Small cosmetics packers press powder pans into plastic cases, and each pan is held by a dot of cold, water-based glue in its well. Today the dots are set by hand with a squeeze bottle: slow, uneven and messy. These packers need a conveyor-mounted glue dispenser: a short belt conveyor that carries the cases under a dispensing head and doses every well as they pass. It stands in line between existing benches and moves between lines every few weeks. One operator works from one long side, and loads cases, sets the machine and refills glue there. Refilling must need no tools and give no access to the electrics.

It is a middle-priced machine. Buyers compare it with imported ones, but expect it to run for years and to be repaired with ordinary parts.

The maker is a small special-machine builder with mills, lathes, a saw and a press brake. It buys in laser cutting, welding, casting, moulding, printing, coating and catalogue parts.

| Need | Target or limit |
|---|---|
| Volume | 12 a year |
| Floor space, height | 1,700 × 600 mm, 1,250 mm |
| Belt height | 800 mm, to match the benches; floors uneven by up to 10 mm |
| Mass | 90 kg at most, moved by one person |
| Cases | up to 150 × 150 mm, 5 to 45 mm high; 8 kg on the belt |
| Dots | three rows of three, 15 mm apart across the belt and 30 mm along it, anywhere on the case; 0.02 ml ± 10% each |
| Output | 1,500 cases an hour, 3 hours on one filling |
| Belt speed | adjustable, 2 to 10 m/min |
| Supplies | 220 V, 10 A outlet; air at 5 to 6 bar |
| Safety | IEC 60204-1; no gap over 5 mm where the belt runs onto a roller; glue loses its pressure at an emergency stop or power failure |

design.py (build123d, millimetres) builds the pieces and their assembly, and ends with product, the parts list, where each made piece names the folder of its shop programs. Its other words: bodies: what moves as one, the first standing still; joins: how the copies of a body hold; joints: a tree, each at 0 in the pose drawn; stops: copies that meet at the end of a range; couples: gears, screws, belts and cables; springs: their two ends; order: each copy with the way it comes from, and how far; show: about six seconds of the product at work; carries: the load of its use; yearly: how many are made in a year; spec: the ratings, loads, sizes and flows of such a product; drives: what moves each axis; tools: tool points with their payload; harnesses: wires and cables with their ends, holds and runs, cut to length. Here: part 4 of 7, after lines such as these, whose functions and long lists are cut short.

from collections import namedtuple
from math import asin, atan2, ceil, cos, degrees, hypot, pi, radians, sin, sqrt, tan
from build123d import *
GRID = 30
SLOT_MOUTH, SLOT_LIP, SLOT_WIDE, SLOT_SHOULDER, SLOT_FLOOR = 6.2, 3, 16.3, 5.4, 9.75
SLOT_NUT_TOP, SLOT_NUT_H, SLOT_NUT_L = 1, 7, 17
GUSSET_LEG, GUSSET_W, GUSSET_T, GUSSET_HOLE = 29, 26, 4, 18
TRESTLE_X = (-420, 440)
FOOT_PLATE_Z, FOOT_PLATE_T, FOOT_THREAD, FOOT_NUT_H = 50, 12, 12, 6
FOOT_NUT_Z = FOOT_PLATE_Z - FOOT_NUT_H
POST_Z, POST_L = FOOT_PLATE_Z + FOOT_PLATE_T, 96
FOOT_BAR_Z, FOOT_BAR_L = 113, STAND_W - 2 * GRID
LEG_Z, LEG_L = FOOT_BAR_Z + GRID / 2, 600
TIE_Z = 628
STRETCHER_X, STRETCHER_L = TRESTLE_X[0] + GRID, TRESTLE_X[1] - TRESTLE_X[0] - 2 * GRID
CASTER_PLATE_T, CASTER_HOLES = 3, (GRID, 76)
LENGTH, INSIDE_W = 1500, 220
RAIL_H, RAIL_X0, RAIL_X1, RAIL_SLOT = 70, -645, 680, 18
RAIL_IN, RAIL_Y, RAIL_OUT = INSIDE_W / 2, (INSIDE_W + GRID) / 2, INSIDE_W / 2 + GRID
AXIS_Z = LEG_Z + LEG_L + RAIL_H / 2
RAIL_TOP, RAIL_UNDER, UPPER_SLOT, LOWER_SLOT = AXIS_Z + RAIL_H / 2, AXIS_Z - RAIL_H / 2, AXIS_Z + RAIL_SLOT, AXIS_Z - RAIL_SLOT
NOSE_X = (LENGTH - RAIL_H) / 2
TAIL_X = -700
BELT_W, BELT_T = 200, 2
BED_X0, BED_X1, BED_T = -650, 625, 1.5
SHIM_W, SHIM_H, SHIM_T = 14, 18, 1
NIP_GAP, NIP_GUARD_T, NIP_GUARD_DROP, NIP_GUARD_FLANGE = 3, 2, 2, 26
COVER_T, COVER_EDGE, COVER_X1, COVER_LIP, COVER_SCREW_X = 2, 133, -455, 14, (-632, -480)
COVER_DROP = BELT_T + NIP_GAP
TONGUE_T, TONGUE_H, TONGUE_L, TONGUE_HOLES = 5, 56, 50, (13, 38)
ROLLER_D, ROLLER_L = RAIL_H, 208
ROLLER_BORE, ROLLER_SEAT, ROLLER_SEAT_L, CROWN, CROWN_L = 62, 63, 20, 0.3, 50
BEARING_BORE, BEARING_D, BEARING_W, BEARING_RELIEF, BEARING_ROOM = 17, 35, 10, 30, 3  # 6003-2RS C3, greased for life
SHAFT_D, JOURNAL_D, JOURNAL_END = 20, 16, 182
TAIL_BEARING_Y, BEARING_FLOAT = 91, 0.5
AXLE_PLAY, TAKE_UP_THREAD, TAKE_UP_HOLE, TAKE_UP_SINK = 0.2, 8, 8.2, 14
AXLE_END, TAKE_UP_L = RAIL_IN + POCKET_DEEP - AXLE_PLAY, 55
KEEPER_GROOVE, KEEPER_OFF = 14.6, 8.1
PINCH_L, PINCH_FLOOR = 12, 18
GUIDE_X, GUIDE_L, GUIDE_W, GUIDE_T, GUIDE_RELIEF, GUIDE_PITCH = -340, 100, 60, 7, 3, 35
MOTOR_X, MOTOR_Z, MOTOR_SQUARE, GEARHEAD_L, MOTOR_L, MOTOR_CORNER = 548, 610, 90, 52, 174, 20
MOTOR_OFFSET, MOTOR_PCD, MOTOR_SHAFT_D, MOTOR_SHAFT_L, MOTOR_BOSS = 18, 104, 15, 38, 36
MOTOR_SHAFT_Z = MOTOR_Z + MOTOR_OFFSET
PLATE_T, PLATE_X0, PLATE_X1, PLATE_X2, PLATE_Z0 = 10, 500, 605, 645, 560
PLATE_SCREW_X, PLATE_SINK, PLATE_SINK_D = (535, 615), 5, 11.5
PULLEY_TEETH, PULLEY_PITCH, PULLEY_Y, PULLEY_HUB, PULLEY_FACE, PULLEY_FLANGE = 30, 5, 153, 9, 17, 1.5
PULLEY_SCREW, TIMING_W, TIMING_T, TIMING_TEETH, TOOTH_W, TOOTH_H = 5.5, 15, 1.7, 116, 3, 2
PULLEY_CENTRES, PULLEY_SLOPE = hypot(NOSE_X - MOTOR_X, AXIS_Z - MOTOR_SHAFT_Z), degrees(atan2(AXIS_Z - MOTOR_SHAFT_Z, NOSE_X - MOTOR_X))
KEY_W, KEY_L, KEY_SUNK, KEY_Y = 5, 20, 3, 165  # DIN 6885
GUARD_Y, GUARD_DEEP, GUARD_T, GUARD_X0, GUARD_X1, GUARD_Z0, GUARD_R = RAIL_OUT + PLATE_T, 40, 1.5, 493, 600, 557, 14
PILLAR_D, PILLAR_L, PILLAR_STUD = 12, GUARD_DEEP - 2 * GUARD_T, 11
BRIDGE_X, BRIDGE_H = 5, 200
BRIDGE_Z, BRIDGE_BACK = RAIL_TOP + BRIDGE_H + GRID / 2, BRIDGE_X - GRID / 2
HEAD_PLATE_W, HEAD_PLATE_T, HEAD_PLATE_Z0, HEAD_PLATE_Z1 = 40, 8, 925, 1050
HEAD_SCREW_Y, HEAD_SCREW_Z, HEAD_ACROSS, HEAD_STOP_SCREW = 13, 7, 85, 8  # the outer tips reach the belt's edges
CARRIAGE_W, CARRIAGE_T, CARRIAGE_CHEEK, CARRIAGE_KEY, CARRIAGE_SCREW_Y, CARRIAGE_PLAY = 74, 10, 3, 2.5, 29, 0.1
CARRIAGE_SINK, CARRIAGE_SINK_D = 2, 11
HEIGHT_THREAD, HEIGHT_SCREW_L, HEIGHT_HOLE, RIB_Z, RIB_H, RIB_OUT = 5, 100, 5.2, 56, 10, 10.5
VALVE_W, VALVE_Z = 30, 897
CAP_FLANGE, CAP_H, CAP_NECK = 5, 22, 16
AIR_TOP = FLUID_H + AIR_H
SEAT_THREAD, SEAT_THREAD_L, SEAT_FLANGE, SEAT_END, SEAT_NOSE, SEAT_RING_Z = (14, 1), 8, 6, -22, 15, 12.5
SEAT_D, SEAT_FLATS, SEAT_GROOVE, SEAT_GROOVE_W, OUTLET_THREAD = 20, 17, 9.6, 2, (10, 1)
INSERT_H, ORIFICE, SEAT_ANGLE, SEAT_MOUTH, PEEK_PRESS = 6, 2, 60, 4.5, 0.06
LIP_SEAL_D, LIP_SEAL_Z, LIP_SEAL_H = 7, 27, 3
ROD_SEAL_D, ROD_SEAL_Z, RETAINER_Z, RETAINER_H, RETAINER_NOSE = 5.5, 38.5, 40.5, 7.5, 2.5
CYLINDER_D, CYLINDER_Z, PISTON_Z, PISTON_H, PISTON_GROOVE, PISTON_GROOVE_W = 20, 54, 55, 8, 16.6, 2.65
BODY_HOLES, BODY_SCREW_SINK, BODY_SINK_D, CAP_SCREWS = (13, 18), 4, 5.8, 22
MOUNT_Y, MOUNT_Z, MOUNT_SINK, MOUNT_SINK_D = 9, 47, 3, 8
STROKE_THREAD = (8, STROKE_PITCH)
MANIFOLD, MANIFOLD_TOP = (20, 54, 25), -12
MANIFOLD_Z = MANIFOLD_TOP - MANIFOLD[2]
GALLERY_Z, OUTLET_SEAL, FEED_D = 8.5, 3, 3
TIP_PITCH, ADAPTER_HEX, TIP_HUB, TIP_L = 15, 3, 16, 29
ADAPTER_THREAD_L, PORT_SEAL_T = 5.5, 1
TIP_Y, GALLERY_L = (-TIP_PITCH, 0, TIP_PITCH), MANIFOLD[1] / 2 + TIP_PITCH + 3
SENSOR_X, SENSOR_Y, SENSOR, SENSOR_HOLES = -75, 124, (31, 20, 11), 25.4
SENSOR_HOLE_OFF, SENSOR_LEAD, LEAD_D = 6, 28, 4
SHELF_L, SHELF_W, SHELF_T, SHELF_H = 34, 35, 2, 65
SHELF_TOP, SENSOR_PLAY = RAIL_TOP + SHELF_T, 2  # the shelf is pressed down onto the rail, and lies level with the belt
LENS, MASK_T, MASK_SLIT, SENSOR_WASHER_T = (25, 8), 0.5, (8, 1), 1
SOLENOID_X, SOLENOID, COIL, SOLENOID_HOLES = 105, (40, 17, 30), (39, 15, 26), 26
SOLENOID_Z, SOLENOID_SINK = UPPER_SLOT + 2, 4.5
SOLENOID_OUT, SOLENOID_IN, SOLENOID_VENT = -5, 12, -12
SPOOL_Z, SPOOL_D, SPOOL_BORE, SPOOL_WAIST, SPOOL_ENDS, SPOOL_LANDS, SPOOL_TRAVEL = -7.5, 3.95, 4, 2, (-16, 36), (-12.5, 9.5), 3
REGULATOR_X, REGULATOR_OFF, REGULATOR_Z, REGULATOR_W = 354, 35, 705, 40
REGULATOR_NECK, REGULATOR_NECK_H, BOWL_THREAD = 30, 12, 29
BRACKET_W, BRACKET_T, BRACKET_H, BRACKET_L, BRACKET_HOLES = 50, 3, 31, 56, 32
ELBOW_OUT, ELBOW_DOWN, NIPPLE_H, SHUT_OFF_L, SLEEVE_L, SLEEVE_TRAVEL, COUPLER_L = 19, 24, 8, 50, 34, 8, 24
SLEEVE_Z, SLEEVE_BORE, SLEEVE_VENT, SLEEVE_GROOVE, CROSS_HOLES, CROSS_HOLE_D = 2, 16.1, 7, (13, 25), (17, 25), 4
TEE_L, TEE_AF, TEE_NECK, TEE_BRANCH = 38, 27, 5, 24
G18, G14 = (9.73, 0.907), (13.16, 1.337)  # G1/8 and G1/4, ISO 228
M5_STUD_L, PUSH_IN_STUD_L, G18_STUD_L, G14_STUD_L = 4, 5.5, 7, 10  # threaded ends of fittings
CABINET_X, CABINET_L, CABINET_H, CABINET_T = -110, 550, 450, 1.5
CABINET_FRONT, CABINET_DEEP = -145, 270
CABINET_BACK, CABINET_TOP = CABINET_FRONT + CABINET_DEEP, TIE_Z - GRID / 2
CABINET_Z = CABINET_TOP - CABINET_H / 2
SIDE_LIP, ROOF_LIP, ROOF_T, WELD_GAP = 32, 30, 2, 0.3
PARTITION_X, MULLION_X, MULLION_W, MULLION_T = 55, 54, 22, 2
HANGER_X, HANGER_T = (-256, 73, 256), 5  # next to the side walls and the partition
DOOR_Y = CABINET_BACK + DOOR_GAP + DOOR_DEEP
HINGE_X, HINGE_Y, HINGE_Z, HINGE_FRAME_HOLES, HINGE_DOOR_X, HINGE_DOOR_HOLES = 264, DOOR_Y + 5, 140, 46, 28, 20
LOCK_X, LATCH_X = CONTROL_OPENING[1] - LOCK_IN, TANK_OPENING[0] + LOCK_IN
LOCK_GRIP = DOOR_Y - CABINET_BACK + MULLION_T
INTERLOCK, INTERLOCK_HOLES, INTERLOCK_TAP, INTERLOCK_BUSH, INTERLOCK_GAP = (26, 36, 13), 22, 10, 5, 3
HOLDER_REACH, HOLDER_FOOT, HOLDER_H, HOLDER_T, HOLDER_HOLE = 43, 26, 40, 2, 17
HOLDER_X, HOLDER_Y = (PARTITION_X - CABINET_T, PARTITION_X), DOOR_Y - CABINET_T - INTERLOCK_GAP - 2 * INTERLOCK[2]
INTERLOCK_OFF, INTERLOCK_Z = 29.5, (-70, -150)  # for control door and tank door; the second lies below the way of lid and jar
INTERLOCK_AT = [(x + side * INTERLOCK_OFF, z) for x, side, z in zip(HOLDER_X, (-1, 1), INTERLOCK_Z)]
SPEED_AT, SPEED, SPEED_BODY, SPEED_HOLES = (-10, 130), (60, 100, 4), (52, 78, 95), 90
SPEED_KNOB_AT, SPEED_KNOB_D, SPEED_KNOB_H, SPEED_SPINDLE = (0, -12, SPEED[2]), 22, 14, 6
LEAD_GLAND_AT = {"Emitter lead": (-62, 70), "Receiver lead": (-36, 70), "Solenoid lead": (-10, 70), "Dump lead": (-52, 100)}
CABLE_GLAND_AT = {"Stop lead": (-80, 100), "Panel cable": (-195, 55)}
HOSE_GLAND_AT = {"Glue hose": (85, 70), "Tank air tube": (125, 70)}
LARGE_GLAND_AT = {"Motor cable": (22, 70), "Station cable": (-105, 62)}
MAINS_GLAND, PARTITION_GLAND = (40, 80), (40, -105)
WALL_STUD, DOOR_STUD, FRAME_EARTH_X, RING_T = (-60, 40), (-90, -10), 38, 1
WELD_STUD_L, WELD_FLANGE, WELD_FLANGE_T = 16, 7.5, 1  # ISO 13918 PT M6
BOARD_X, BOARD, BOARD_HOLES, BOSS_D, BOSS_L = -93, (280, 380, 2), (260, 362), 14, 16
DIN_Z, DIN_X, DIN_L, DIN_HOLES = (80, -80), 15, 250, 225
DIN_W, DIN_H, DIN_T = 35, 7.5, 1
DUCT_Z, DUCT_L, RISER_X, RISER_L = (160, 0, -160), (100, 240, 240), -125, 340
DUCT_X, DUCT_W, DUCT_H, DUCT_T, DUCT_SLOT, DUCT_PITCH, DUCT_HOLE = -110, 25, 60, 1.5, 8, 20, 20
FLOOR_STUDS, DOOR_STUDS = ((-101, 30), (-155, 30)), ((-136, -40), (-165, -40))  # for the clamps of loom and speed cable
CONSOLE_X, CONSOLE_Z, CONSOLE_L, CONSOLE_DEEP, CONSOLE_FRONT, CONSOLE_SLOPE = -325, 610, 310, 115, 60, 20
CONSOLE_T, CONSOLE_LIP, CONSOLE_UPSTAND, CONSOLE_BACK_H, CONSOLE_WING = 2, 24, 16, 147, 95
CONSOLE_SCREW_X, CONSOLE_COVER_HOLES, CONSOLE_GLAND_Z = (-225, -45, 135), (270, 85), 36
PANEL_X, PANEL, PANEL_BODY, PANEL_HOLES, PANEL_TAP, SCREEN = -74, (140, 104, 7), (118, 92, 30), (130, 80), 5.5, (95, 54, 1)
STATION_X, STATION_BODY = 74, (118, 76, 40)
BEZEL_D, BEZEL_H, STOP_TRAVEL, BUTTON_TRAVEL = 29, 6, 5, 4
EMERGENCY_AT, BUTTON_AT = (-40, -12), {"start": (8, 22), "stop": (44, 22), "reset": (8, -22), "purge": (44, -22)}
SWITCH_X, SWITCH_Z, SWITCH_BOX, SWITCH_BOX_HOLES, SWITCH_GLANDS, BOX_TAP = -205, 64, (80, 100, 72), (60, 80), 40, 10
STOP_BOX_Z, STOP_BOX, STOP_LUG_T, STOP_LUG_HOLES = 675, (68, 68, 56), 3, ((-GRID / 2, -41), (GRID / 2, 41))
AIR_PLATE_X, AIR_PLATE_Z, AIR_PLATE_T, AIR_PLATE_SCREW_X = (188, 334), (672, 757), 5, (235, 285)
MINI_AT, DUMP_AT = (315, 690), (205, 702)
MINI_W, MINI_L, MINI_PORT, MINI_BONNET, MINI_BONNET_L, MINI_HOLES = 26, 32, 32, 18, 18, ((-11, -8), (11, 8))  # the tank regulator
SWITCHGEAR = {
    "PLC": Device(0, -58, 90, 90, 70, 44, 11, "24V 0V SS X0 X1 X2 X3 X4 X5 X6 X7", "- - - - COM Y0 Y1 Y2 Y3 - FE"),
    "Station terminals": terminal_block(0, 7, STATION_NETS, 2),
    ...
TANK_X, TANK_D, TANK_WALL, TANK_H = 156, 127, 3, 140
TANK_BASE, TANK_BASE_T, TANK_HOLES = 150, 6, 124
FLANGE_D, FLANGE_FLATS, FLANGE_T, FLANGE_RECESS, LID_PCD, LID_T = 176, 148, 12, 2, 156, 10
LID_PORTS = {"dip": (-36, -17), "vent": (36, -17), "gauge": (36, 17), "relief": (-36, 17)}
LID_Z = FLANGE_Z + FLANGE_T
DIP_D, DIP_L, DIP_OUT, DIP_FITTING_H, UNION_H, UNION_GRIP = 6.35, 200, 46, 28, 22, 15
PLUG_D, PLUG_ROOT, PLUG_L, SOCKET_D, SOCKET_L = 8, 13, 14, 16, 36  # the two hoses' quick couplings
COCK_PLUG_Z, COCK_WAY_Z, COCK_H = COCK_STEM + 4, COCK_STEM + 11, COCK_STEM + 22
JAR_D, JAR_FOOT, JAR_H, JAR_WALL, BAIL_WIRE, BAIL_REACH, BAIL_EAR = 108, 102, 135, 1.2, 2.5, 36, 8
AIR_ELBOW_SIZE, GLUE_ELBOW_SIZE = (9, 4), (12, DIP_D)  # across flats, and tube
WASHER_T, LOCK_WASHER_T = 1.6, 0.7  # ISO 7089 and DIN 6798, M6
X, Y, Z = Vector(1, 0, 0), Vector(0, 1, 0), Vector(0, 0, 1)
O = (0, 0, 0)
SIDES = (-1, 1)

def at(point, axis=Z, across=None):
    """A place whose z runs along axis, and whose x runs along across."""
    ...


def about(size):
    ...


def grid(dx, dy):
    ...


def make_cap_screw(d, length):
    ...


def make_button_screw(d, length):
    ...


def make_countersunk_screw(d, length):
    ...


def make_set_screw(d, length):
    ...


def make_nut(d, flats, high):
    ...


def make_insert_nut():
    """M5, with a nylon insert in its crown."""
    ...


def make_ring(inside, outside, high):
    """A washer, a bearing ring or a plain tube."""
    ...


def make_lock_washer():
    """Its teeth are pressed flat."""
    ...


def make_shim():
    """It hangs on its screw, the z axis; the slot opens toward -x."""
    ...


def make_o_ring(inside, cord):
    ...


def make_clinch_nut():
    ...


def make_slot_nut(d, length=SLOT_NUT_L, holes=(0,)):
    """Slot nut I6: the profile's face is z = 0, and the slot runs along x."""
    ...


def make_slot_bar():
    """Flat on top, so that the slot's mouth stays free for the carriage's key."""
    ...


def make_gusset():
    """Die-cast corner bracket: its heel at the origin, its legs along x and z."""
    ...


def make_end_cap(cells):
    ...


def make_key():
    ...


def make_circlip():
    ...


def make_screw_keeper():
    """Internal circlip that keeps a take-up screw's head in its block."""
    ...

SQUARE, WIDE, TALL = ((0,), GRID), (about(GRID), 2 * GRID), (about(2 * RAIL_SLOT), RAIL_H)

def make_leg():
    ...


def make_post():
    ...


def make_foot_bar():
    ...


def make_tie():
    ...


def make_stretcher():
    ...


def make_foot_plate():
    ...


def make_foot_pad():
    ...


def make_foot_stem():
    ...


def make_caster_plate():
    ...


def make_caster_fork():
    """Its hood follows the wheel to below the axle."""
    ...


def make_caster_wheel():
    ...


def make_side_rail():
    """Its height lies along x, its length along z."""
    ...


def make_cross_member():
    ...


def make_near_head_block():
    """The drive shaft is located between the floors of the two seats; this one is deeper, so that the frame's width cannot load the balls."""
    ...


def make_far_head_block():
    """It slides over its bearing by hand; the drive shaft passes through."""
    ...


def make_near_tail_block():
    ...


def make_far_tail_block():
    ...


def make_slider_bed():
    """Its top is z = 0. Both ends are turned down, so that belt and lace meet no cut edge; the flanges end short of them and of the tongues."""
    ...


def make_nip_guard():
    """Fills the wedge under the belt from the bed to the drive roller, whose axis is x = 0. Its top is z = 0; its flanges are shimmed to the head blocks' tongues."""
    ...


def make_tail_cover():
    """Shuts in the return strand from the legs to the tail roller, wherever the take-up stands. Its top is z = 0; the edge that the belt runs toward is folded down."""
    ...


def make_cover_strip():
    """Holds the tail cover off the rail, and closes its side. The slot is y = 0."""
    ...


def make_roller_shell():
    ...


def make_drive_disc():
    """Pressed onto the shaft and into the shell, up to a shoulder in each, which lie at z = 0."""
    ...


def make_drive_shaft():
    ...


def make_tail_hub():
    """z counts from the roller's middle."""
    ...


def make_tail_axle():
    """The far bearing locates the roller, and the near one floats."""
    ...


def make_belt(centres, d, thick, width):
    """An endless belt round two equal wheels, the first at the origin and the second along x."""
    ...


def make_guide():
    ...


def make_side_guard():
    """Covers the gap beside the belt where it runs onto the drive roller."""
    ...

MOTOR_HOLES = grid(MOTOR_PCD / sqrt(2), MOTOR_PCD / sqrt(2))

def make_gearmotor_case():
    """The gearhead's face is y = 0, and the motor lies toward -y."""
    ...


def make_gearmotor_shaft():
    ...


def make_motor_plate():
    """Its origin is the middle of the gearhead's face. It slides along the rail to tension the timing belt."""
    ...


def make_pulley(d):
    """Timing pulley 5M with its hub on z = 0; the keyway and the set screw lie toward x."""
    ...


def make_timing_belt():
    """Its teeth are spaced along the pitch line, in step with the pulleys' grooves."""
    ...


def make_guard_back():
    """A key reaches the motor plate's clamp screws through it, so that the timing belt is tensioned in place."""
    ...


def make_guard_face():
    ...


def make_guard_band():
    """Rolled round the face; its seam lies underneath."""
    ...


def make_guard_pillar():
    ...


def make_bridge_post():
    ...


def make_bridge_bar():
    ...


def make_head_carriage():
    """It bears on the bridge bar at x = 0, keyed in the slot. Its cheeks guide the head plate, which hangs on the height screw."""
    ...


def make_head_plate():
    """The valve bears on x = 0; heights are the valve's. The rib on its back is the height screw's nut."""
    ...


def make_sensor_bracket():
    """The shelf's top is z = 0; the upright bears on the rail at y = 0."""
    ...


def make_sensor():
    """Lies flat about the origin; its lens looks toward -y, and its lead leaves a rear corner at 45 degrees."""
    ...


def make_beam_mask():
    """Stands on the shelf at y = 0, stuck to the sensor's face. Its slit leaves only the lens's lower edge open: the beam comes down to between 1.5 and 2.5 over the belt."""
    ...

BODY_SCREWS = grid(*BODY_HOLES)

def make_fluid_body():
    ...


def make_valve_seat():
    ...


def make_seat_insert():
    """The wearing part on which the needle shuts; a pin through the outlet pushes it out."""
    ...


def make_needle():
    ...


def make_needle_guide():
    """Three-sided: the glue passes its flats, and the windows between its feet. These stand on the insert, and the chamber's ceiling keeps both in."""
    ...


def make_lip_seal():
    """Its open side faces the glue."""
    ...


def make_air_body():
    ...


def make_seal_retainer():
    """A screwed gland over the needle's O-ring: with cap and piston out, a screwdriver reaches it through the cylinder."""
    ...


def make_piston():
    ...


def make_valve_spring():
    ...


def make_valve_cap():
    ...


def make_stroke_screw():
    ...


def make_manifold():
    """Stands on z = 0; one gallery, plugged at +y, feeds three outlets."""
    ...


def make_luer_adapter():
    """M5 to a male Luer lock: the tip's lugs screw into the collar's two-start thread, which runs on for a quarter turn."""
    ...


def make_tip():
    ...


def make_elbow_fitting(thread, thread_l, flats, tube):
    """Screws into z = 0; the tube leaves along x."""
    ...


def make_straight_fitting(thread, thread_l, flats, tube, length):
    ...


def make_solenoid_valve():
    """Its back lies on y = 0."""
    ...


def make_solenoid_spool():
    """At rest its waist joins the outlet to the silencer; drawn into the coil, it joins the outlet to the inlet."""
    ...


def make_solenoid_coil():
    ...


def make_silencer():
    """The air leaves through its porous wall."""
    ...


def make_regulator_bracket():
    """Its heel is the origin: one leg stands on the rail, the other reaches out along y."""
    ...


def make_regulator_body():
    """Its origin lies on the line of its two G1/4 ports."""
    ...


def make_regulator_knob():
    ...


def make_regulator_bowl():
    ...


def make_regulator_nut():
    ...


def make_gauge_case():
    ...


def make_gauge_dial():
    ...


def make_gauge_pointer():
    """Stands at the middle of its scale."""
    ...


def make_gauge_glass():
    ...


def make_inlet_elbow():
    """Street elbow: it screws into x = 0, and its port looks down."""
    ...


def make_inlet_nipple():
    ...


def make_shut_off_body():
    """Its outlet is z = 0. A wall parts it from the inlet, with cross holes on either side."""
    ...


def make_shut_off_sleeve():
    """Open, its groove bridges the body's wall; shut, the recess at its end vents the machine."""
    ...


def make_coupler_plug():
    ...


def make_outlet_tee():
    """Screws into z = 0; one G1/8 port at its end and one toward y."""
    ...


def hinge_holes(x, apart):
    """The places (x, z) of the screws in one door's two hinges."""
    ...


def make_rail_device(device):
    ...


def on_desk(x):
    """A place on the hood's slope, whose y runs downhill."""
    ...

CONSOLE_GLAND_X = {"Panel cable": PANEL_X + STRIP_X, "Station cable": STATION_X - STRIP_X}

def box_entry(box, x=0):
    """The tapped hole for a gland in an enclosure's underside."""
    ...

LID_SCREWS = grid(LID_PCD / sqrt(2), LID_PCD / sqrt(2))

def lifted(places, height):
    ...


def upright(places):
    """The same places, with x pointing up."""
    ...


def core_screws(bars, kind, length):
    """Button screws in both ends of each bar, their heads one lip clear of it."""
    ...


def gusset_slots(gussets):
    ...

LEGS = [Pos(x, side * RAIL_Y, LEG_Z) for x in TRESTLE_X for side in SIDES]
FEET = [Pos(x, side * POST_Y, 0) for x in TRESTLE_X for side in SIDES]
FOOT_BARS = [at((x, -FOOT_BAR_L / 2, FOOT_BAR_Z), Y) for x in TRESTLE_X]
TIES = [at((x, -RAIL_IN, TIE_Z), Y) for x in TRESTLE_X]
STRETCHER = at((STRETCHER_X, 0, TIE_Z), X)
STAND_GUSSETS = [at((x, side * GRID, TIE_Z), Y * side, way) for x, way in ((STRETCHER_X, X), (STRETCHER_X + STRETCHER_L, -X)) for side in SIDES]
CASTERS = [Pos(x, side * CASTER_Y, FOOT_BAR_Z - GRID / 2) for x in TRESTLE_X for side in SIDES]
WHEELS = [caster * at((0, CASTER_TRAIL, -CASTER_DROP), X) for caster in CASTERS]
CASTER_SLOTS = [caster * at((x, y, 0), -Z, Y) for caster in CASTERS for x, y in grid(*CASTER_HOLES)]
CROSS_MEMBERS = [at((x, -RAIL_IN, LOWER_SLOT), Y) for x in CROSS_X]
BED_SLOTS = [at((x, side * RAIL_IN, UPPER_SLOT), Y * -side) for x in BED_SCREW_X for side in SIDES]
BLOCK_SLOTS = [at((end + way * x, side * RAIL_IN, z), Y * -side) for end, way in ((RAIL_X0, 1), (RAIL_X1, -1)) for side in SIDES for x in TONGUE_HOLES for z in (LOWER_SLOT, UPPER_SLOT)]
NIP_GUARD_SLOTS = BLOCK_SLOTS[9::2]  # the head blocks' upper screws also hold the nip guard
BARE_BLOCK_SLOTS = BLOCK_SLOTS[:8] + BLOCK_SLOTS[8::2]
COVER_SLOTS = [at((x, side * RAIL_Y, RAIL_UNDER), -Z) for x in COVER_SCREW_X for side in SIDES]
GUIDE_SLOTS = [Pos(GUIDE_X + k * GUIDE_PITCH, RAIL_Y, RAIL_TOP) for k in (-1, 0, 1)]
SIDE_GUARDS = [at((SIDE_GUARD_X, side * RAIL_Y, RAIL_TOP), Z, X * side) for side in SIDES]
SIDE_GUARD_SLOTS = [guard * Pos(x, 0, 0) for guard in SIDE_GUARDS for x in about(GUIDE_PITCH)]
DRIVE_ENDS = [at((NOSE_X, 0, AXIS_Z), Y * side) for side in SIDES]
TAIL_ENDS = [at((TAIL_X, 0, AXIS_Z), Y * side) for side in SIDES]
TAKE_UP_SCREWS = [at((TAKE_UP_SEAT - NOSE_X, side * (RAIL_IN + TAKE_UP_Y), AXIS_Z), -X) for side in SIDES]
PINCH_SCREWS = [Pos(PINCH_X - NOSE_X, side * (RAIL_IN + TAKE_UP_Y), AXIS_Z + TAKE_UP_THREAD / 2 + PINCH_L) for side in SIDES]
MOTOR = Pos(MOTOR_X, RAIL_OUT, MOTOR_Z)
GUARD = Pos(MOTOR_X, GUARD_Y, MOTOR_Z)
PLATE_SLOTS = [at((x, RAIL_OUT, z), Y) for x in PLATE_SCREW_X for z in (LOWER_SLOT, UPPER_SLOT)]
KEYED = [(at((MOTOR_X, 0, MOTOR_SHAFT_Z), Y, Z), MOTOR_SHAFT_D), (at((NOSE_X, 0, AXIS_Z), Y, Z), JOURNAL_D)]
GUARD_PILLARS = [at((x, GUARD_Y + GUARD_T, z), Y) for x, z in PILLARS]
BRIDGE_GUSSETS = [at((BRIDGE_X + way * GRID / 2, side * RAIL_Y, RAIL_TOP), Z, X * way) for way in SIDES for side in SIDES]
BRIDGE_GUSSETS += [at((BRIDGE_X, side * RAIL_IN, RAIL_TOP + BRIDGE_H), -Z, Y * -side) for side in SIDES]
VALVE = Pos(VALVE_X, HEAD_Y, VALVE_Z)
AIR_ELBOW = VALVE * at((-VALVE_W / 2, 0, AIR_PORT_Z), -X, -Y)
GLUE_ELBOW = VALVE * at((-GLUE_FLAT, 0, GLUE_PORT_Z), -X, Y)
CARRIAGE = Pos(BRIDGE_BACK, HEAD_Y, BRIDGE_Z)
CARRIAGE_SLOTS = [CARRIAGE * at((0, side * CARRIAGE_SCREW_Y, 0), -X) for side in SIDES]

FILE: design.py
HEAD_CLAMPS = [CARRIAGE * at((-CARRIAGE_T - HEAD_PLATE_T, side * HEAD_SCREW_Y, HEAD_SCREW_Z), -X) for side in SIDES]
HEIGHT_SCREW = CARRIAGE * Pos(-CARRIAGE_T / 2, 0, GRID / 2)
HEAD_STOP_SLOTS = [at((BRIDGE_BACK, side * (HEAD_ACROSS + (CARRIAGE_W + SLOT_NUT_L) / 2), BRIDGE_Z), -X) for side in SIDES]
OUTLETS = [VALVE * Pos(0, y, MANIFOLD_Z - PORT_SEAL_T) for y in TIP_Y]
GALLERY = VALVE * at((0, MANIFOLD[1] / 2, MANIFOLD_Z + GALLERY_Z), Y)
SENSOR_SLOTS = [at((SENSOR_X, side * RAIL_OUT, z), Y * side) for side in SIDES for z in (LOWER_SLOT, UPPER_SLOT)]
SENSORS = [at((SENSOR_X, side * SENSOR_Y, SHELF_TOP + SENSOR[2] / 2), Z * side) for side in SIDES]
MASKS = [at((SENSOR_X, side * (SENSOR_Y - SENSOR[1] / 2), SHELF_TOP), Y * -side, X * side) for side in SIDES]
SENSOR_SCREWS = [Pos(SENSOR_X + x, y, SHELF_TOP + SENSOR[2]) for y, x in grid(2 * (SENSOR_Y - SENSOR_HOLE_OFF), SENSOR_HOLES)]

SOLENOID_MIDDLE = Pos(SOLENOID_X, -RAIL_OUT - SOLENOID[1] / 2, SOLENOID_Z)
SPOOL = SOLENOID_MIDDLE * at((0, 0, SPOOL_Z), X)
SOLENOID_SLOTS = [at((SOLENOID_X + x, -RAIL_OUT, UPPER_SLOT), -Y) for x in about(SOLENOID_HOLES)]
REGULATOR = Pos(REGULATOR_X, -RAIL_OUT - REGULATOR_OFF, REGULATOR_Z)
BRACKET_SLOTS = [at((REGULATOR_X + x, -RAIL_OUT, LOWER_SLOT), -Y) for x in about(BRACKET_HOLES)]
INLET = REGULATOR * at((REGULATOR_W / 2 + ELBOW_OUT, 0, -ELBOW_DOWN), -Z)
TEE = REGULATOR * at((-REGULATOR_W / 2, 0, 0), -X, Z)
AIR_PLATE_SLOTS = [at((x, RAIL_OUT, LOWER_SLOT), Y) for x in AIR_PLATE_SCREW_X]
TANK_REGULATOR = Pos(MINI_AT[0], RAIL_OUT + AIR_PLATE_T + MINI_W / 2, MINI_AT[1])
TANK_KNOB = TANK_REGULATOR * Pos(0, 0, MINI_W / 2)
DUMP_MIDDLE = at((DUMP_AT[0], RAIL_OUT + AIR_PLATE_T + SOLENOID[1] / 2, DUMP_AT[1]), -X, -Z)
DUMP_SPOOL = DUMP_MIDDLE * at((0, 0, SPOOL_Z), X)
PUSH_INS = {  # each straight fitting's place and length
    "pilot": (TEE * Pos(0, 0, TEE_L), 14),
    "tank": (TEE * at((0, TEE_AF / 2, TEE_BRANCH), Y), 14),
    "inlet": (SOLENOID_MIDDLE * at((SOLENOID_IN, 0, -SOLENOID[2] / 2), -Z), 18),
    "outlet": (SOLENOID_MIDDLE * Pos(SOLENOID_OUT, 0, SOLENOID[2] / 2), 24),
    "dump inlet": (DUMP_MIDDLE * at((SOLENOID_IN, 0, -SOLENOID[2] / 2), -Z), 18),
    "dump outlet": (DUMP_MIDDLE * Pos(SOLENOID_OUT, 0, SOLENOID[2] / 2), 18),
}

CABINET = Pos(CABINET_X, 0, CABINET_Z)
ROOF = CABINET * Pos(0, 0, CABINET_H / 2)
HANGER_SLOTS = [ROOF * at((x, y, 0), -Z) for x in HANGER_X for y in WIDE[0]]
CONSOLE = Pos(CONSOLE_X, RAIL_OUT, CONSOLE_Z)
CONSOLE_SLOTS = [at((CONSOLE_X + x, RAIL_OUT, LOWER_SLOT), Y) for x in CONSOLE_SCREW_X]
TOUCH, STATION = CONSOLE * on_desk(PANEL_X), CONSOLE * on_desk(STATION_X)
DESK_UP = STATION.z_axis.direction
BUTTONS = {name: STATION * Pos(*place, PANEL[2] + BEZEL_H) for name, place in BUTTON_AT.items()}
SWITCH_BACK = CONSOLE * at((SWITCH_X, CONSOLE_T, SWITCH_Z), Y)
SWITCH = SWITCH_BACK * Pos(0, 0, SWITCH_BOX[2])
STOP_BACK = at((TRESTLE_X[1], RAIL_OUT, STOP_BOX_Z), Y)
STOP_BOX_SLOTS = [STOP_BACK * at((*hole, 0), Z, Y) for hole in STOP_LUG_HOLES]
EMERGENCY_STOP, OUTFEED_STOP = STATION * Pos(*EMERGENCY_AT, PANEL[2] + BEZEL_H), STOP_BACK * Pos(0, 0, STOP_BOX[2] + BEZEL_H)
BOARD_Y = CABINET_FRONT + CABINET_T + BOSS_L + BOARD[2]
HINGES = [CABINET * at((side * HINGE_X, HINGE_Y, end * HINGE_Z), Z * -side, X * -side) for side in SIDES for end in SIDES]
HINGE_SIDES = [CABINET * at((side * HINGE_X, 0, 0), Z * -side, X * -side) for side in SIDES]


def on_door(x, z):
    return CABINET * at((x, DOOR_Y, z), Y)


def on_plate(x, z):
    return CABINET * at((BOARD_X + x, BOARD_Y, z), Y)


def on_rail(row, x):
    return on_plate(x, DIN_Z[row]) * Pos(0, 0, DIN_H)


def behind(place, thick=CABINET_T):
    """The same hole, seen from the sheet's other face."""
    return place * at((0, 0, -thick), -Z)


BASE_HOLES = [CABINET * at((x, CABINET_BACK, z), Y) for side in SIDES for x, z in hinge_holes(side * HINGE_X, HINGE_FRAME_HOLES)]
LEAF_HOLES = [on_door(*hole) for side in SIDES for hole in hinge_holes(side * (HINGE_X - HINGE_DOOR_X), HINGE_DOOR_HOLES)]
SPEED_KNOB = on_door(*SPEED_AT) * Pos(SPEED_KNOB_AT)
SPEED_SCREWS = [on_door(SPEED_AT[0], SPEED_AT[1] + z) for z in about(SPEED_HOLES)]
EARTH_STUDS = [CABINET * at((CABINET_T - CABINET_L / 2, *WALL_STUD), X), behind(on_door(*DOOR_STUD))]
RING_SEATS = lifted(EARTH_STUDS, WELD_FLANGE_T + 5.2)
FRAME_EARTH = ROOF * at((FRAME_EARTH_X, WIDE[0][0], 0), -Z)
LOCK, LATCH = on_door(LOCK_X, 0), on_door(LATCH_X, 0) * Rot(0, 0, 180)
CAMS = [behind(place, LOCK_GRIP) for place in (LOCK, LATCH)]
HOLDERS = [CABINET * at((x, HOLDER_Y, z), Z * -side, X * side) for x, z, side in zip(HOLDER_X, INTERLOCK_Z, SIDES)]
DOOR_SWITCHES = [on_door(*place) * at((0, 0, HOLDER_Y - DOOR_Y), Z, X * -side) for place, side in zip(INTERLOCK_AT, SIDES)]
DOOR_MAGNETS = [behind(on_door(*place)) for place in INTERLOCK_AT]
INTERLOCK_SCREWS = [behind(place * Pos(0, y, 0), sheet) for pair in zip(DOOR_SWITCHES, DOOR_MAGNETS)
                    for place, sheet in zip(pair, (HOLDER_T, CABINET_T)) for y in about(INTERLOCK_HOLES)]
BOSSES = [on_plate(x, z) for x, z in grid(*BOARD_HOLES)]
DIN_RAILS = [on_plate(DIN_X, z) for z in DIN_Z]
DUCTS = [on_plate(DUCT_X + length / 2, z) for z, length in zip(DUCT_Z, DUCT_L)]
RISER = on_plate(RISER_X, 0) * Rot(0, 0, 90)
DUCT_COPIES = ["Short duct-1", "Duct-1", "Duct-2", "Riser duct-1"]


def in_roof(places):
    return {name: (ROOF * Pos(*place), ROOF_T) for name, place in places.items()}


# The glands of each kind: their places, and the sheet that their nuts clamp; one in a tapped box has none.
GLANDS = {
    "Lead gland": in_roof(LEAD_GLAND_AT),
    "Cable gland": in_roof(CABLE_GLAND_AT) | {
        "partition": (CABINET * at((PARTITION_X, *PARTITION_GLAND), X), CABINET_T),
        "panel": (CONSOLE * at((CONSOLE_GLAND_X["Panel cable"], 0, CONSOLE_GLAND_Z), -Y), CONSOLE_T),
        "stop box": (STOP_BACK * box_entry(STOP_BOX), None)},
    "Small gland": in_roof(HOSE_GLAND_AT),
    "Large gland": in_roof(LARGE_GLAND_AT) | {
        "wall": (CABINET * at((-CABINET_L / 2, *MAINS_GLAND), -X), CABINET_T),
        "station": (CONSOLE * at((CONSOLE_GLAND_X["Station cable"], 0, CONSOLE_GLAND_Z), -Y), CONSOLE_T),
        **{name: (SWITCH_BACK * box_entry(SWITCH_BOX, x), None) for name, x in zip(("switch in", "switch out"), about(SWITCH_GLANDS))}},
}


def gland_places(kind):
    return [place for place, _ in GLANDS[kind].values()]


def gland_nuts(*kinds):
    return [behind(place, sheet) for kind in kinds for place, sheet in GLANDS[kind].values() if sheet]


TANK = CABINET * Pos(TANK_X, 0, ROOF_T - CABINET_H / 2)
LID_TOP = TANK * Pos(0, 0, LID_Z + LID_T)
ON_LID = {name: LID_TOP * Pos(*port) for name, port in LID_PORTS.items()}
WING_SCREWS = [LID_TOP * at((x, y, 0), Z, Vector(-y, x)) for x, y in LID_SCREWS]
UNION = ON_LID["dip"] * Pos(0, 0, DIP_OUT - UNION_GRIP)

GLUE_COUPLING, AIR_COUPLING = UNION * at((0, -PLUG_ROOT, UNION_H), -Y), ON_LID["vent"] * at((0, -PLUG_ROOT, COCK_WAY_Z), -Y)
BAIL = TANK * Pos(0, 0, TANK_BASE_T + JAR_H + BAIL_WIRE / 2)
GAUGES = [REGULATOR * at((0, -REGULATOR_W / 2, 0), -Y, -X), TANK_REGULATOR * at((0, MINI_W / 2, 0), Y), ON_LID["gauge"]]

# Cable tie mounts: the copy that carries each, and its place
STRETCHER_TOP, FLOOR_TOP = TIE_Z + GRID / 2, CABINET_TOP - CABINET_H + ROOF_T
SLOT_MOUNTS = {
    "emitter 1": ("Side rail-1", at((-150, -RAIL_Y, RAIL_UNDER), -Z)),
    "receiver": ("Side rail-2", at((-146, RAIL_Y, RAIL_UNDER), -Z)),
    "coil 1": ("Side rail-1", at((215, -RAIL_Y, RAIL_UNDER), -Z)),
    "pilot air": ("Side rail-1", at((170, -RAIL_Y, RAIL_UNDER), -Z)),
    **{name: ("Stretcher-1", at((x, WIDE[0][0], STRETCHER_TOP))) for name, x in (("emitter 2", -172), ("coil 2", 190), ("coil 3", 65), ("coil 4", -60), ("tank air 1", 310))},
    **{name: ("Stretcher-1", at((x, WIDE[0][1], STRETCHER_TOP))) for name, x in (("coil 5", -120), ("motor 4", -10))},
    **{f"far {k}": ("Side rail-2", at((x, RAIL_Y, RAIL_UNDER), -Z)) for k, x in enumerate((260, 130, 25, -80), 1)},
    "leg": ("Leg-4", at((TRESTLE_X[1] - GRID, RAIL_Y, STOP_BOX_Z - 15), -X, Z)),
    **{f"motor {k}": ("Stretcher-1", at((x, GRID, TIE_Z), Y)) for k, x in enumerate((360, 240, 120), 1)},
    **{f"glue {k}": ("Side rail-2", at((-25, RAIL_OUT, z), Y)) for k, z in enumerate((LOWER_SLOT, UPPER_SLOT), 1)},
    "valve air": ("Bridge post-1", at((BRIDGE_X, -RAIL_OUT, 870), -Y, Z)),
}
TIE_MOUNTS = {
    "power 1": ("Cabinet floor-1", at((-225, -40, FLOOR_TOP))),
    "interlock": ("Partition-1", CABINET * at((HOLDER_X[0], 30, -132), -X)),
    "power 2": ("Control door-1", behind(on_door(-70, 25))),
    "speed": ("Control door-1", behind(on_door(-115, 62))),
    **{f"wall {k}": ("Cabinet shell-1", CABINET * at((CABINET_T - CABINET_L / 2, -20, z), X)) for k, z in enumerate((-165, -20, 125), 1)},
}
# Clamps on both sides of the control door's hinge, the loom's and the speed cable's in turn
FLOOR_CLAMPS = [at((CABINET_X + x, y, FLOOR_TOP), Z, Y) for x, y in FLOOR_STUDS]
DOOR_CLAMPS = [CABINET * at((x, DOOR_Y - CABINET_T, z), -Y, Z) for x, z in DOOR_STUDS]
LOOM_CLAMPS, SPEED_CLAMPS = zip(FLOOR_CLAMPS, DOOR_CLAMPS)

if __name__ == "__main__":
    slot_nut, clinch_nut, gusset, lock_washer, shim = make_slot_nut(6), make_clinch_nut(), make_gusset(), make_lock_washer(), make_shim()
    core_screw, m6x10, m6x12, m6x16 = (make_button_screw(6, length) for length in (20, 10, 12, 16))
    m5x10, m4x6, m4x10 = make_button_screw(5, 10), make_button_screw(4, 6), make_button_screw(4, 10)
    inner_ring, outer_ring = make_ring(BEARING_BORE, 22.8, BEARING_W), make_ring(23, BEARING_D, BEARING_W)

    def each(places, piece):
        return [place * piece for place in places]

    def push_in(name, *sizes):
        place, length = PUSH_INS[name]
        return place * make_straight_fitting(*sizes, length)

    def clipped(name, make=make_rail_device):
        device = SWITCHGEAR[name]
        return on_rail(device.row, device.x) * make(device)

    assembly = Compound(children=[
        *each(LEGS, make_leg()),  # Leg
        *each(FOOT_BARS, make_foot_bar()),  # Foot bar
        *each(lifted(FEET, POST_Z), make_post()),  # Post
        *each(TIES, make_tie()),  # Tie
        STRETCHER * make_stretcher(),  # Stretcher-1
        *each(core_screws(LEGS, WIDE, LEG_L), core_screw),  # Leg screw
        *each(core_screws(FOOT_BARS, WIDE, FOOT_BAR_L), core_screw),  # Foot bar screw
        *each(core_screws(TIES, WIDE, INSIDE_W), core_screw),  # Tie screw
        *each(core_screws([STRETCHER], WIDE, STRETCHER_L), core_screw),  # Stretcher screw
        *each(STAND_GUSSETS, gusset),  # Stand gusset
        *each(gusset_slots(STAND_GUSSETS), slot_nut),  # Stand gusset nut
        *each(lifted(gusset_slots(STAND_GUSSETS), GUSSET_T), m6x12),  # Stand gusset screw
        *each(lifted(FEET, POST_Z + POST_L), make_end_cap(2)),  # Post cap
        *each(lifted(FEET, FOOT_PLATE_Z), make_foot_plate()),  # Foot plate
        *each([foot * at((x, 0, FOOT_PLATE_Z), -Z) for foot in FEET for x in WIDE[0]], make_countersunk_screw(6, 25)),  # Foot plate screw
        *each(FEET, make_foot_pad()),  # Foot pad
        *each(FEET, make_foot_stem()),  # Foot stem
        *each(lifted(FEET, FOOT_NUT_Z), make_nut(FOOT_THREAD, 18, FOOT_NUT_H)),  # Foot lock nut
        *each(CASTERS, make_caster_plate()),  # Caster plate
        *each(CASTERS, make_caster_fork()),  # Caster fork
        *each(WHEELS, make_caster_wheel()),  # Caster wheel
        *each(CASTER_SLOTS, slot_nut),  # Caster nut
        *each(lifted(CASTER_SLOTS, CASTER_PLATE_T), m6x12),  # Caster screw

        *each([at((RAIL_X0, side * RAIL_Y, AXIS_Z), X, Z) for side in SIDES], make_side_rail()),  # Side rail
        *each(CROSS_MEMBERS, make_cross_member()),  # Cross member
        *each(core_screws(CROSS_MEMBERS, SQUARE, INSIDE_W), core_screw),  # Cross member screw
        Pos(0, 0, RAIL_TOP) * make_slider_bed(),  # Slider bed-1
        *each(BED_SLOTS, slot_nut),  # Bed nut
        *each(upright(BED_SLOTS), shim),  # Bed shim
        *each(lifted(BED_SLOTS, SHIM_T + BED_T), m6x10),  # Bed screw
        at((NOSE_X, -RAIL_IN, AXIS_Z), -Z) * make_near_head_block(),  # Near head block-1
        at((NOSE_X, RAIL_IN, AXIS_Z)) * make_far_head_block(),  # Far head block-1
        at((-NOSE_X, -RAIL_IN, AXIS_Z), -Z) * make_near_tail_block(),  # Near tail block-1
        at((-NOSE_X, RAIL_IN, AXIS_Z)) * make_far_tail_block(),  # Far tail block-1
        *each(BLOCK_SLOTS, slot_nut),  # Block nut
        *each(lifted(BARE_BLOCK_SLOTS, TONGUE_T), m6x12),  # Block screw
        Pos(NOSE_X, 0, RAIL_TOP - NIP_GUARD_DROP) * make_nip_guard(),  # Nip guard-1
        *each(upright(lifted(NIP_GUARD_SLOTS, TONGUE_T)), shim),  # Nip guard shim
        *each(lifted(NIP_GUARD_SLOTS, TONGUE_T + SHIM_T + NIP_GUARD_T), m6x16),  # Nip guard screw
        *each([Pos(0, side * RAIL_Y, RAIL_UNDER) for side in SIDES], make_cover_strip()),  # Cover strip
        Pos(0, 0, RAIL_UNDER - COVER_DROP) * make_tail_cover(),  # Tail cover-1
        *each(COVER_SLOTS, slot_nut),  # Tail cover nut
        *each(lifted(COVER_SLOTS, COVER_DROP + COVER_T), m6x16),  # Tail cover screw
        *each([DRIVE_ENDS[1], TAIL_ENDS[1]], make_roller_shell()),  # Roller shell
        *each(lifted(DRIVE_ENDS, ROLLER_L / 2 - ROLLER_SEAT_L), make_drive_disc()),  # Drive disc
        KEYED[1][0] * make_drive_shaft(),  # Drive shaft-1
        *each(TAIL_ENDS, make_tail_hub()),  # Tail hub
        TAIL_ENDS[1] * make_tail_axle(),  # Tail axle-1
        *each(lifted(DRIVE_ENDS, RAIL_IN) + lifted(TAIL_ENDS, TAIL_BEARING_Y), inner_ring),  # Bearing inner ring
        *each(lifted(DRIVE_ENDS, RAIL_IN) + lifted(TAIL_ENDS, TAIL_BEARING_Y), outer_ring),  # Bearing outer ring
        *each([end * Pos(0, 0, TAIL_BEARING_Y + BEARING_W + play) for end, play in zip(TAIL_ENDS, (BEARING_FLOAT, 0))], make_circlip()),  # Circlip
        *each(TAKE_UP_SCREWS, make_cap_screw(TAKE_UP_THREAD, TAKE_UP_L)),  # Take-up screw
        *each(lifted(TAKE_UP_SCREWS, KEEPER_OFF), make_screw_keeper()),  # Screw keeper
        *each(PINCH_SCREWS, make_set_screw(6, PINCH_L)),  # Take-up lock screw
        Pos(TAIL_X, 0, AXIS_Z) * make_belt(NOSE_X - TAIL_X, ROLLER_D, BELT_T, BELT_W),  # Conveyor belt-1
        GUIDE_SLOTS[1] * make_guide(),  # Guide-1
        *each(GUIDE_SLOTS, make_slot_nut(5)),  # Guide nut
        *each(lifted(GUIDE_SLOTS, GUIDE_T), make_countersunk_screw(5, 16)),  # Guide screw
        *each(SIDE_GUARDS, make_side_guard()),  # Side guard
        *each(SIDE_GUARD_SLOTS, make_slot_nut(5)),  # Side guard nut
        *each(lifted(SIDE_GUARD_SLOTS, GUIDE_T), make_countersunk_screw(5, 16)),  # Side guard screw

        MOTOR * make_motor_plate(),  # Motor plate-1
        *each(PLATE_SLOTS, slot_nut),  # Motor plate nut
        *each(lifted(PLATE_SLOTS, PLATE_T - PLATE_SINK), m6x12),  # Motor plate screw
        MOTOR * make_gearmotor_case(),  # Gearmotor case-1
        KEYED[0][0] * Pos(0, 0, RAIL_OUT) * make_gearmotor_shaft(),  # Gearmotor shaft-1
        *each([MOTOR * at((x, PLATE_T - PLATE_SINK, z), Y) for x, z in MOTOR_HOLES], core_screw),  # Gearmotor screw
        *each([axis * at((d / 2 - KEY_SUNK, 0, KEY_Y), X, Z) for axis, d in KEYED], make_key()),  # Key
        KEYED[0][0] * Pos(0, 0, PULLEY_Y) * make_pulley(MOTOR_SHAFT_D),  # Motor pulley-1
        KEYED[1][0] * Pos(0, 0, PULLEY_Y) * make_pulley(JOURNAL_D),  # Roller pulley-1
        *each([axis * at((d / 2 - KEY_SUNK + KEY_W + 6, 0, PULLEY_Y + PULLEY_SCREW), X) for axis, d in KEYED], make_set_screw(5, 6)),  # Pulley set screw
        Pos(MOTOR_X, PULLEY_Y + PULLEY_HUB + PULLEY_FLANGE + PULLEY_FACE / 2, MOTOR_SHAFT_Z) * Rot(0, -PULLEY_SLOPE, 0) * make_timing_belt(),  # Timing belt-1
        GUARD * make_guard_back(),  # Guard back-1
        GUARD * make_guard_band(),  # Guard band-1
        GUARD * Pos(0, GUARD_DEEP - GUARD_T, 0) * make_guard_face(),  # Guard face-1
        *each(GUARD_PILLARS, make_guard_pillar()),  # Guard pillar
        *each(lifted(GUARD_PILLARS, PILLAR_L + GUARD_T), m5x10),  # Guard screw

        *each([Pos(BRIDGE_X, side * RAIL_Y, RAIL_TOP) for side in SIDES], make_bridge_post()),  # Bridge post
        at((BRIDGE_X, -RAIL_OUT, BRIDGE_Z), Y) * make_bridge_bar(),  # Bridge bar-1
        *each([at((BRIDGE_X, side * RAIL_OUT, BRIDGE_Z), Y * side) for side in SIDES], make_end_cap(1)),  # Bridge cap
        *each(BRIDGE_GUSSETS, gusset),  # Bridge gusset
        *each(gusset_slots(BRIDGE_GUSSETS), slot_nut),  # Bridge gusset nut
        *each(lifted(gusset_slots(BRIDGE_GUSSETS), GUSSET_T), m6x12),  # Bridge gusset screw
        CARRIAGE * make_head_carriage(),  # Head carriage-1
        CARRIAGE * at(O, -X) * make_slot_bar(),  # Head slot nut-1
        *each(lifted(CARRIAGE_SLOTS, CARRIAGE_T + CARRIAGE_CHEEK - CARRIAGE_SINK), make_cap_screw(6, 20)),  # Carriage screw
        HEIGHT_SCREW * make_cap_screw(HEIGHT_THREAD, HEIGHT_SCREW_L),  # Height screw-1
        HEIGHT_SCREW * at((0, 0, -GRID - CARRIAGE_PLAY), -Z, Y) * make_insert_nut(),  # Height screw nut-1
        *each(HEAD_STOP_SLOTS, slot_nut),  # Head stop nut
        *each(lifted(HEAD_STOP_SLOTS, HEAD_STOP_SCREW - SLOT_FLOOR), make_set_screw(6, HEAD_STOP_SCREW)),  # Head stop screw
        VALVE * Pos(VALVE_W / 2, 0, 0) * make_head_plate(),  # Head plate-1
        *each(HEAD_CLAMPS, make_ring(6.4, 12, WASHER_T)),  # Head washer
        *each(lifted(HEAD_CLAMPS, WASHER_T), make_cap_screw(6, 16)),  # Head clamp screw
        *each([at((SENSOR_X, side * RAIL_OUT, SHELF_TOP), Z, X * side) for side in SIDES], make_sensor_bracket()),  # Sensor bracket
        *each(SENSOR_SLOTS, slot_nut),  # Sensor bracket nut
        *each(lifted(SENSOR_SLOTS, SHELF_T), m6x10),  # Sensor bracket screw
        SENSORS[0] * make_sensor(),  # Beam emitter-1
        SENSORS[1] * make_sensor(),  # Beam receiver-1
        *each(MASKS, make_beam_mask()),  # Beam mask
        *each(SENSOR_SCREWS, make_ring(3.1, 5.6, SENSOR_WASHER_T)),  # Sensor washer
        *each(lifted(SENSOR_SCREWS, SENSOR_WASHER_T), make_button_screw(3, 14)),  # Sensor screw

        VALVE * make_air_body(),  # Air body-1
        VALVE * make_fluid_body(),  # Fluid body-1
        VALVE * make_valve_seat(),  # Valve seat-1
        VALVE * make_seat_insert(),  # Seat insert-1
        VALVE * Pos(0, 0, INSERT_H) * make_needle_guide(),  # Needle guide-1
        VALVE * make_needle(),  # Needle-1
        VALVE * Pos(0, 0, SEAT_RING_Z) * make_o_ring(9.5, 1.5),  # Seat O-ring-1
        VALVE * Pos(0, 0, LIP_SEAL_Z) * make_lip_seal(),  # Lip seal-1
        VALVE * Pos(0, 0, (ROD_SEAL_Z + RETAINER_Z) / 2) * make_o_ring(2.8, 1.5),  # Needle O-ring-1
        VALVE * Pos(0, 0, RETAINER_Z) * make_seal_retainer(),  # Seal retainer-1
        VALVE * Pos(0, 0, PISTON_Z) * make_piston(),  # Piston-1
        VALVE * Pos(0, 0, PISTON_Z + PISTON_H / 2) * make_o_ring(16.3, 2),  # Piston O-ring-1
        VALVE * Pos(0, 0, PISTON_Z + PISTON_H) * make_nut(3, 5.5, 2.4),  # Piston nut-1
        VALVE * Pos(0, 0, PISTON_Z + PISTON_H) * make_valve_spring(),  # Valve spring-1
        VALVE * make_valve_cap(),  # Valve cap-1
        VALVE * make_stroke_screw(),  # Stroke screw-1
        VALVE * Pos(0, 0, AIR_TOP + CAP_H) * make_nut(STROKE_THREAD[0], 13, 4),  # Stroke lock nut-1
        *each([VALVE * Pos(x, y, AIR_TOP + CAP_FLANGE) for x, y in grid(CAP_SCREWS, CAP_SCREWS)], make_cap_screw(3, 12)),  # Valve cap screw
        *each([VALVE * at((x, y, BODY_SCREW_SINK), -Z) for x, y in BODY_SCREWS], make_cap_screw(3, 35)),  # Fluid body screw
        *each([VALVE * at((VALVE_W / 2 + HEAD_PLATE_T - MOUNT_SINK, side * MOUNT_Y, MOUNT_Z), X) for side in SIDES], make_cap_screw(4, 12)),  # Valve mount screw
        AIR_ELBOW * make_elbow_fitting(5, M5_STUD_L, *AIR_ELBOW_SIZE),  # Air elbow-1
        GLUE_ELBOW * make_elbow_fitting(G18[0], PUSH_IN_STUD_L, *GLUE_ELBOW_SIZE),  # Glue elbow-1
        VALVE * Pos(0, 0, MANIFOLD_TOP) * make_nut(OUTLET_THREAD[0], 16, 5),  # Manifold lock nut-1
        VALVE * Pos(0, 0, MANIFOLD_Z) * make_manifold(),  # Manifold-1
        VALVE * Pos(0, 0, SEAT_END - OUTLET_SEAL - 0.3) * make_ring(4, 8, OUTLET_SEAL + 0.6),  # Manifold seal-1
        *each(OUTLETS + [GALLERY], make_ring(5.3, 10, PORT_SEAL_T)),  # Port sealing washer
        GALLERY * Pos(0, 0, PORT_SEAL_T) * make_button_screw(5, 6),  # Manifold plug-1
        *each(OUTLETS, make_luer_adapter()),  # Luer adapter
        *each(lifted(OUTLETS, -ADAPTER_HEX), make_tip()),  # Dispensing tip

        Pos(SOLENOID_X, -RAIL_OUT, SOLENOID_Z) * make_solenoid_valve(),  # Solenoid valve-1
        SOLENOID_MIDDLE * Pos(SOLENOID[0] / 2, 0, 0) * make_solenoid_coil(),  # Solenoid coil-1
        SPOOL * make_solenoid_spool(),  # Solenoid spool-1
        *each(SOLENOID_SLOTS, make_slot_nut(4)),  # Solenoid nut
        *each(lifted(SOLENOID_SLOTS, SOLENOID[1] - SOLENOID_SINK), make_cap_screw(4, 20)),  # Solenoid screw
        push_in("outlet", 5, M5_STUD_L, 8, 4),  # Solenoid outlet fitting-1
        push_in("inlet", 5, M5_STUD_L, 8, 4),  # Solenoid inlet fitting-1
        SOLENOID_MIDDLE * at((SOLENOID_VENT, 0, -SOLENOID[2] / 2), -Z) * make_silencer(),  # Silencer-1
        REGULATOR * at((0, REGULATOR_OFF, REGULATOR_W / 2), Z, -X) * make_regulator_bracket(),  # Regulator bracket-1
        *each(BRACKET_SLOTS, slot_nut),  # Regulator bracket nut
        *each(lifted(BRACKET_SLOTS, BRACKET_T), m6x12),  # Regulator bracket screw
        REGULATOR * make_regulator_body(),  # Regulator body-1
        REGULATOR * Pos(0, 0, REGULATOR_W / 2 + REGULATOR_NECK_H) * make_regulator_knob(),  # Regulator knob-1
        REGULATOR * Pos(0, 0, -REGULATOR_W / 2) * make_regulator_bowl(),  # Regulator bowl-1
        REGULATOR * Pos(0, 0, REGULATOR_W / 2 + BRACKET_T) * make_regulator_nut(),  # Regulator ring nut-1
        *each(GAUGES, make_gauge_case()),  # Gauge case
        *each(GAUGES, make_gauge_dial()),  # Gauge dial
        *each(GAUGES, make_gauge_pointer()),  # Gauge pointer
        *each(GAUGES, make_gauge_glass()),  # Gauge glass
        REGULATOR * Pos(REGULATOR_W / 2, 0, 0) * make_inlet_elbow(),  # Inlet elbow-1
        INLET * make_inlet_nipple(),  # Inlet nipple-1
        INLET * Pos(0, 0, NIPPLE_H) * make_shut_off_body(),  # Shut-off body-1
        INLET * Pos(0, 0, NIPPLE_H + SLEEVE_Z) * make_shut_off_sleeve(),  # Shut-off sleeve-1
        INLET * Pos(0, 0, NIPPLE_H + SHUT_OFF_L) * make_coupler_plug(),  # Coupler plug-1
        TEE * make_outlet_tee(),  # Outlet tee-1
        push_in("pilot", G18[0], PUSH_IN_STUD_L, 14, 4),  # Pilot air fitting-1
        push_in("tank", G18[0], PUSH_IN_STUD_L, 14, 6),  # Tank air fitting-1
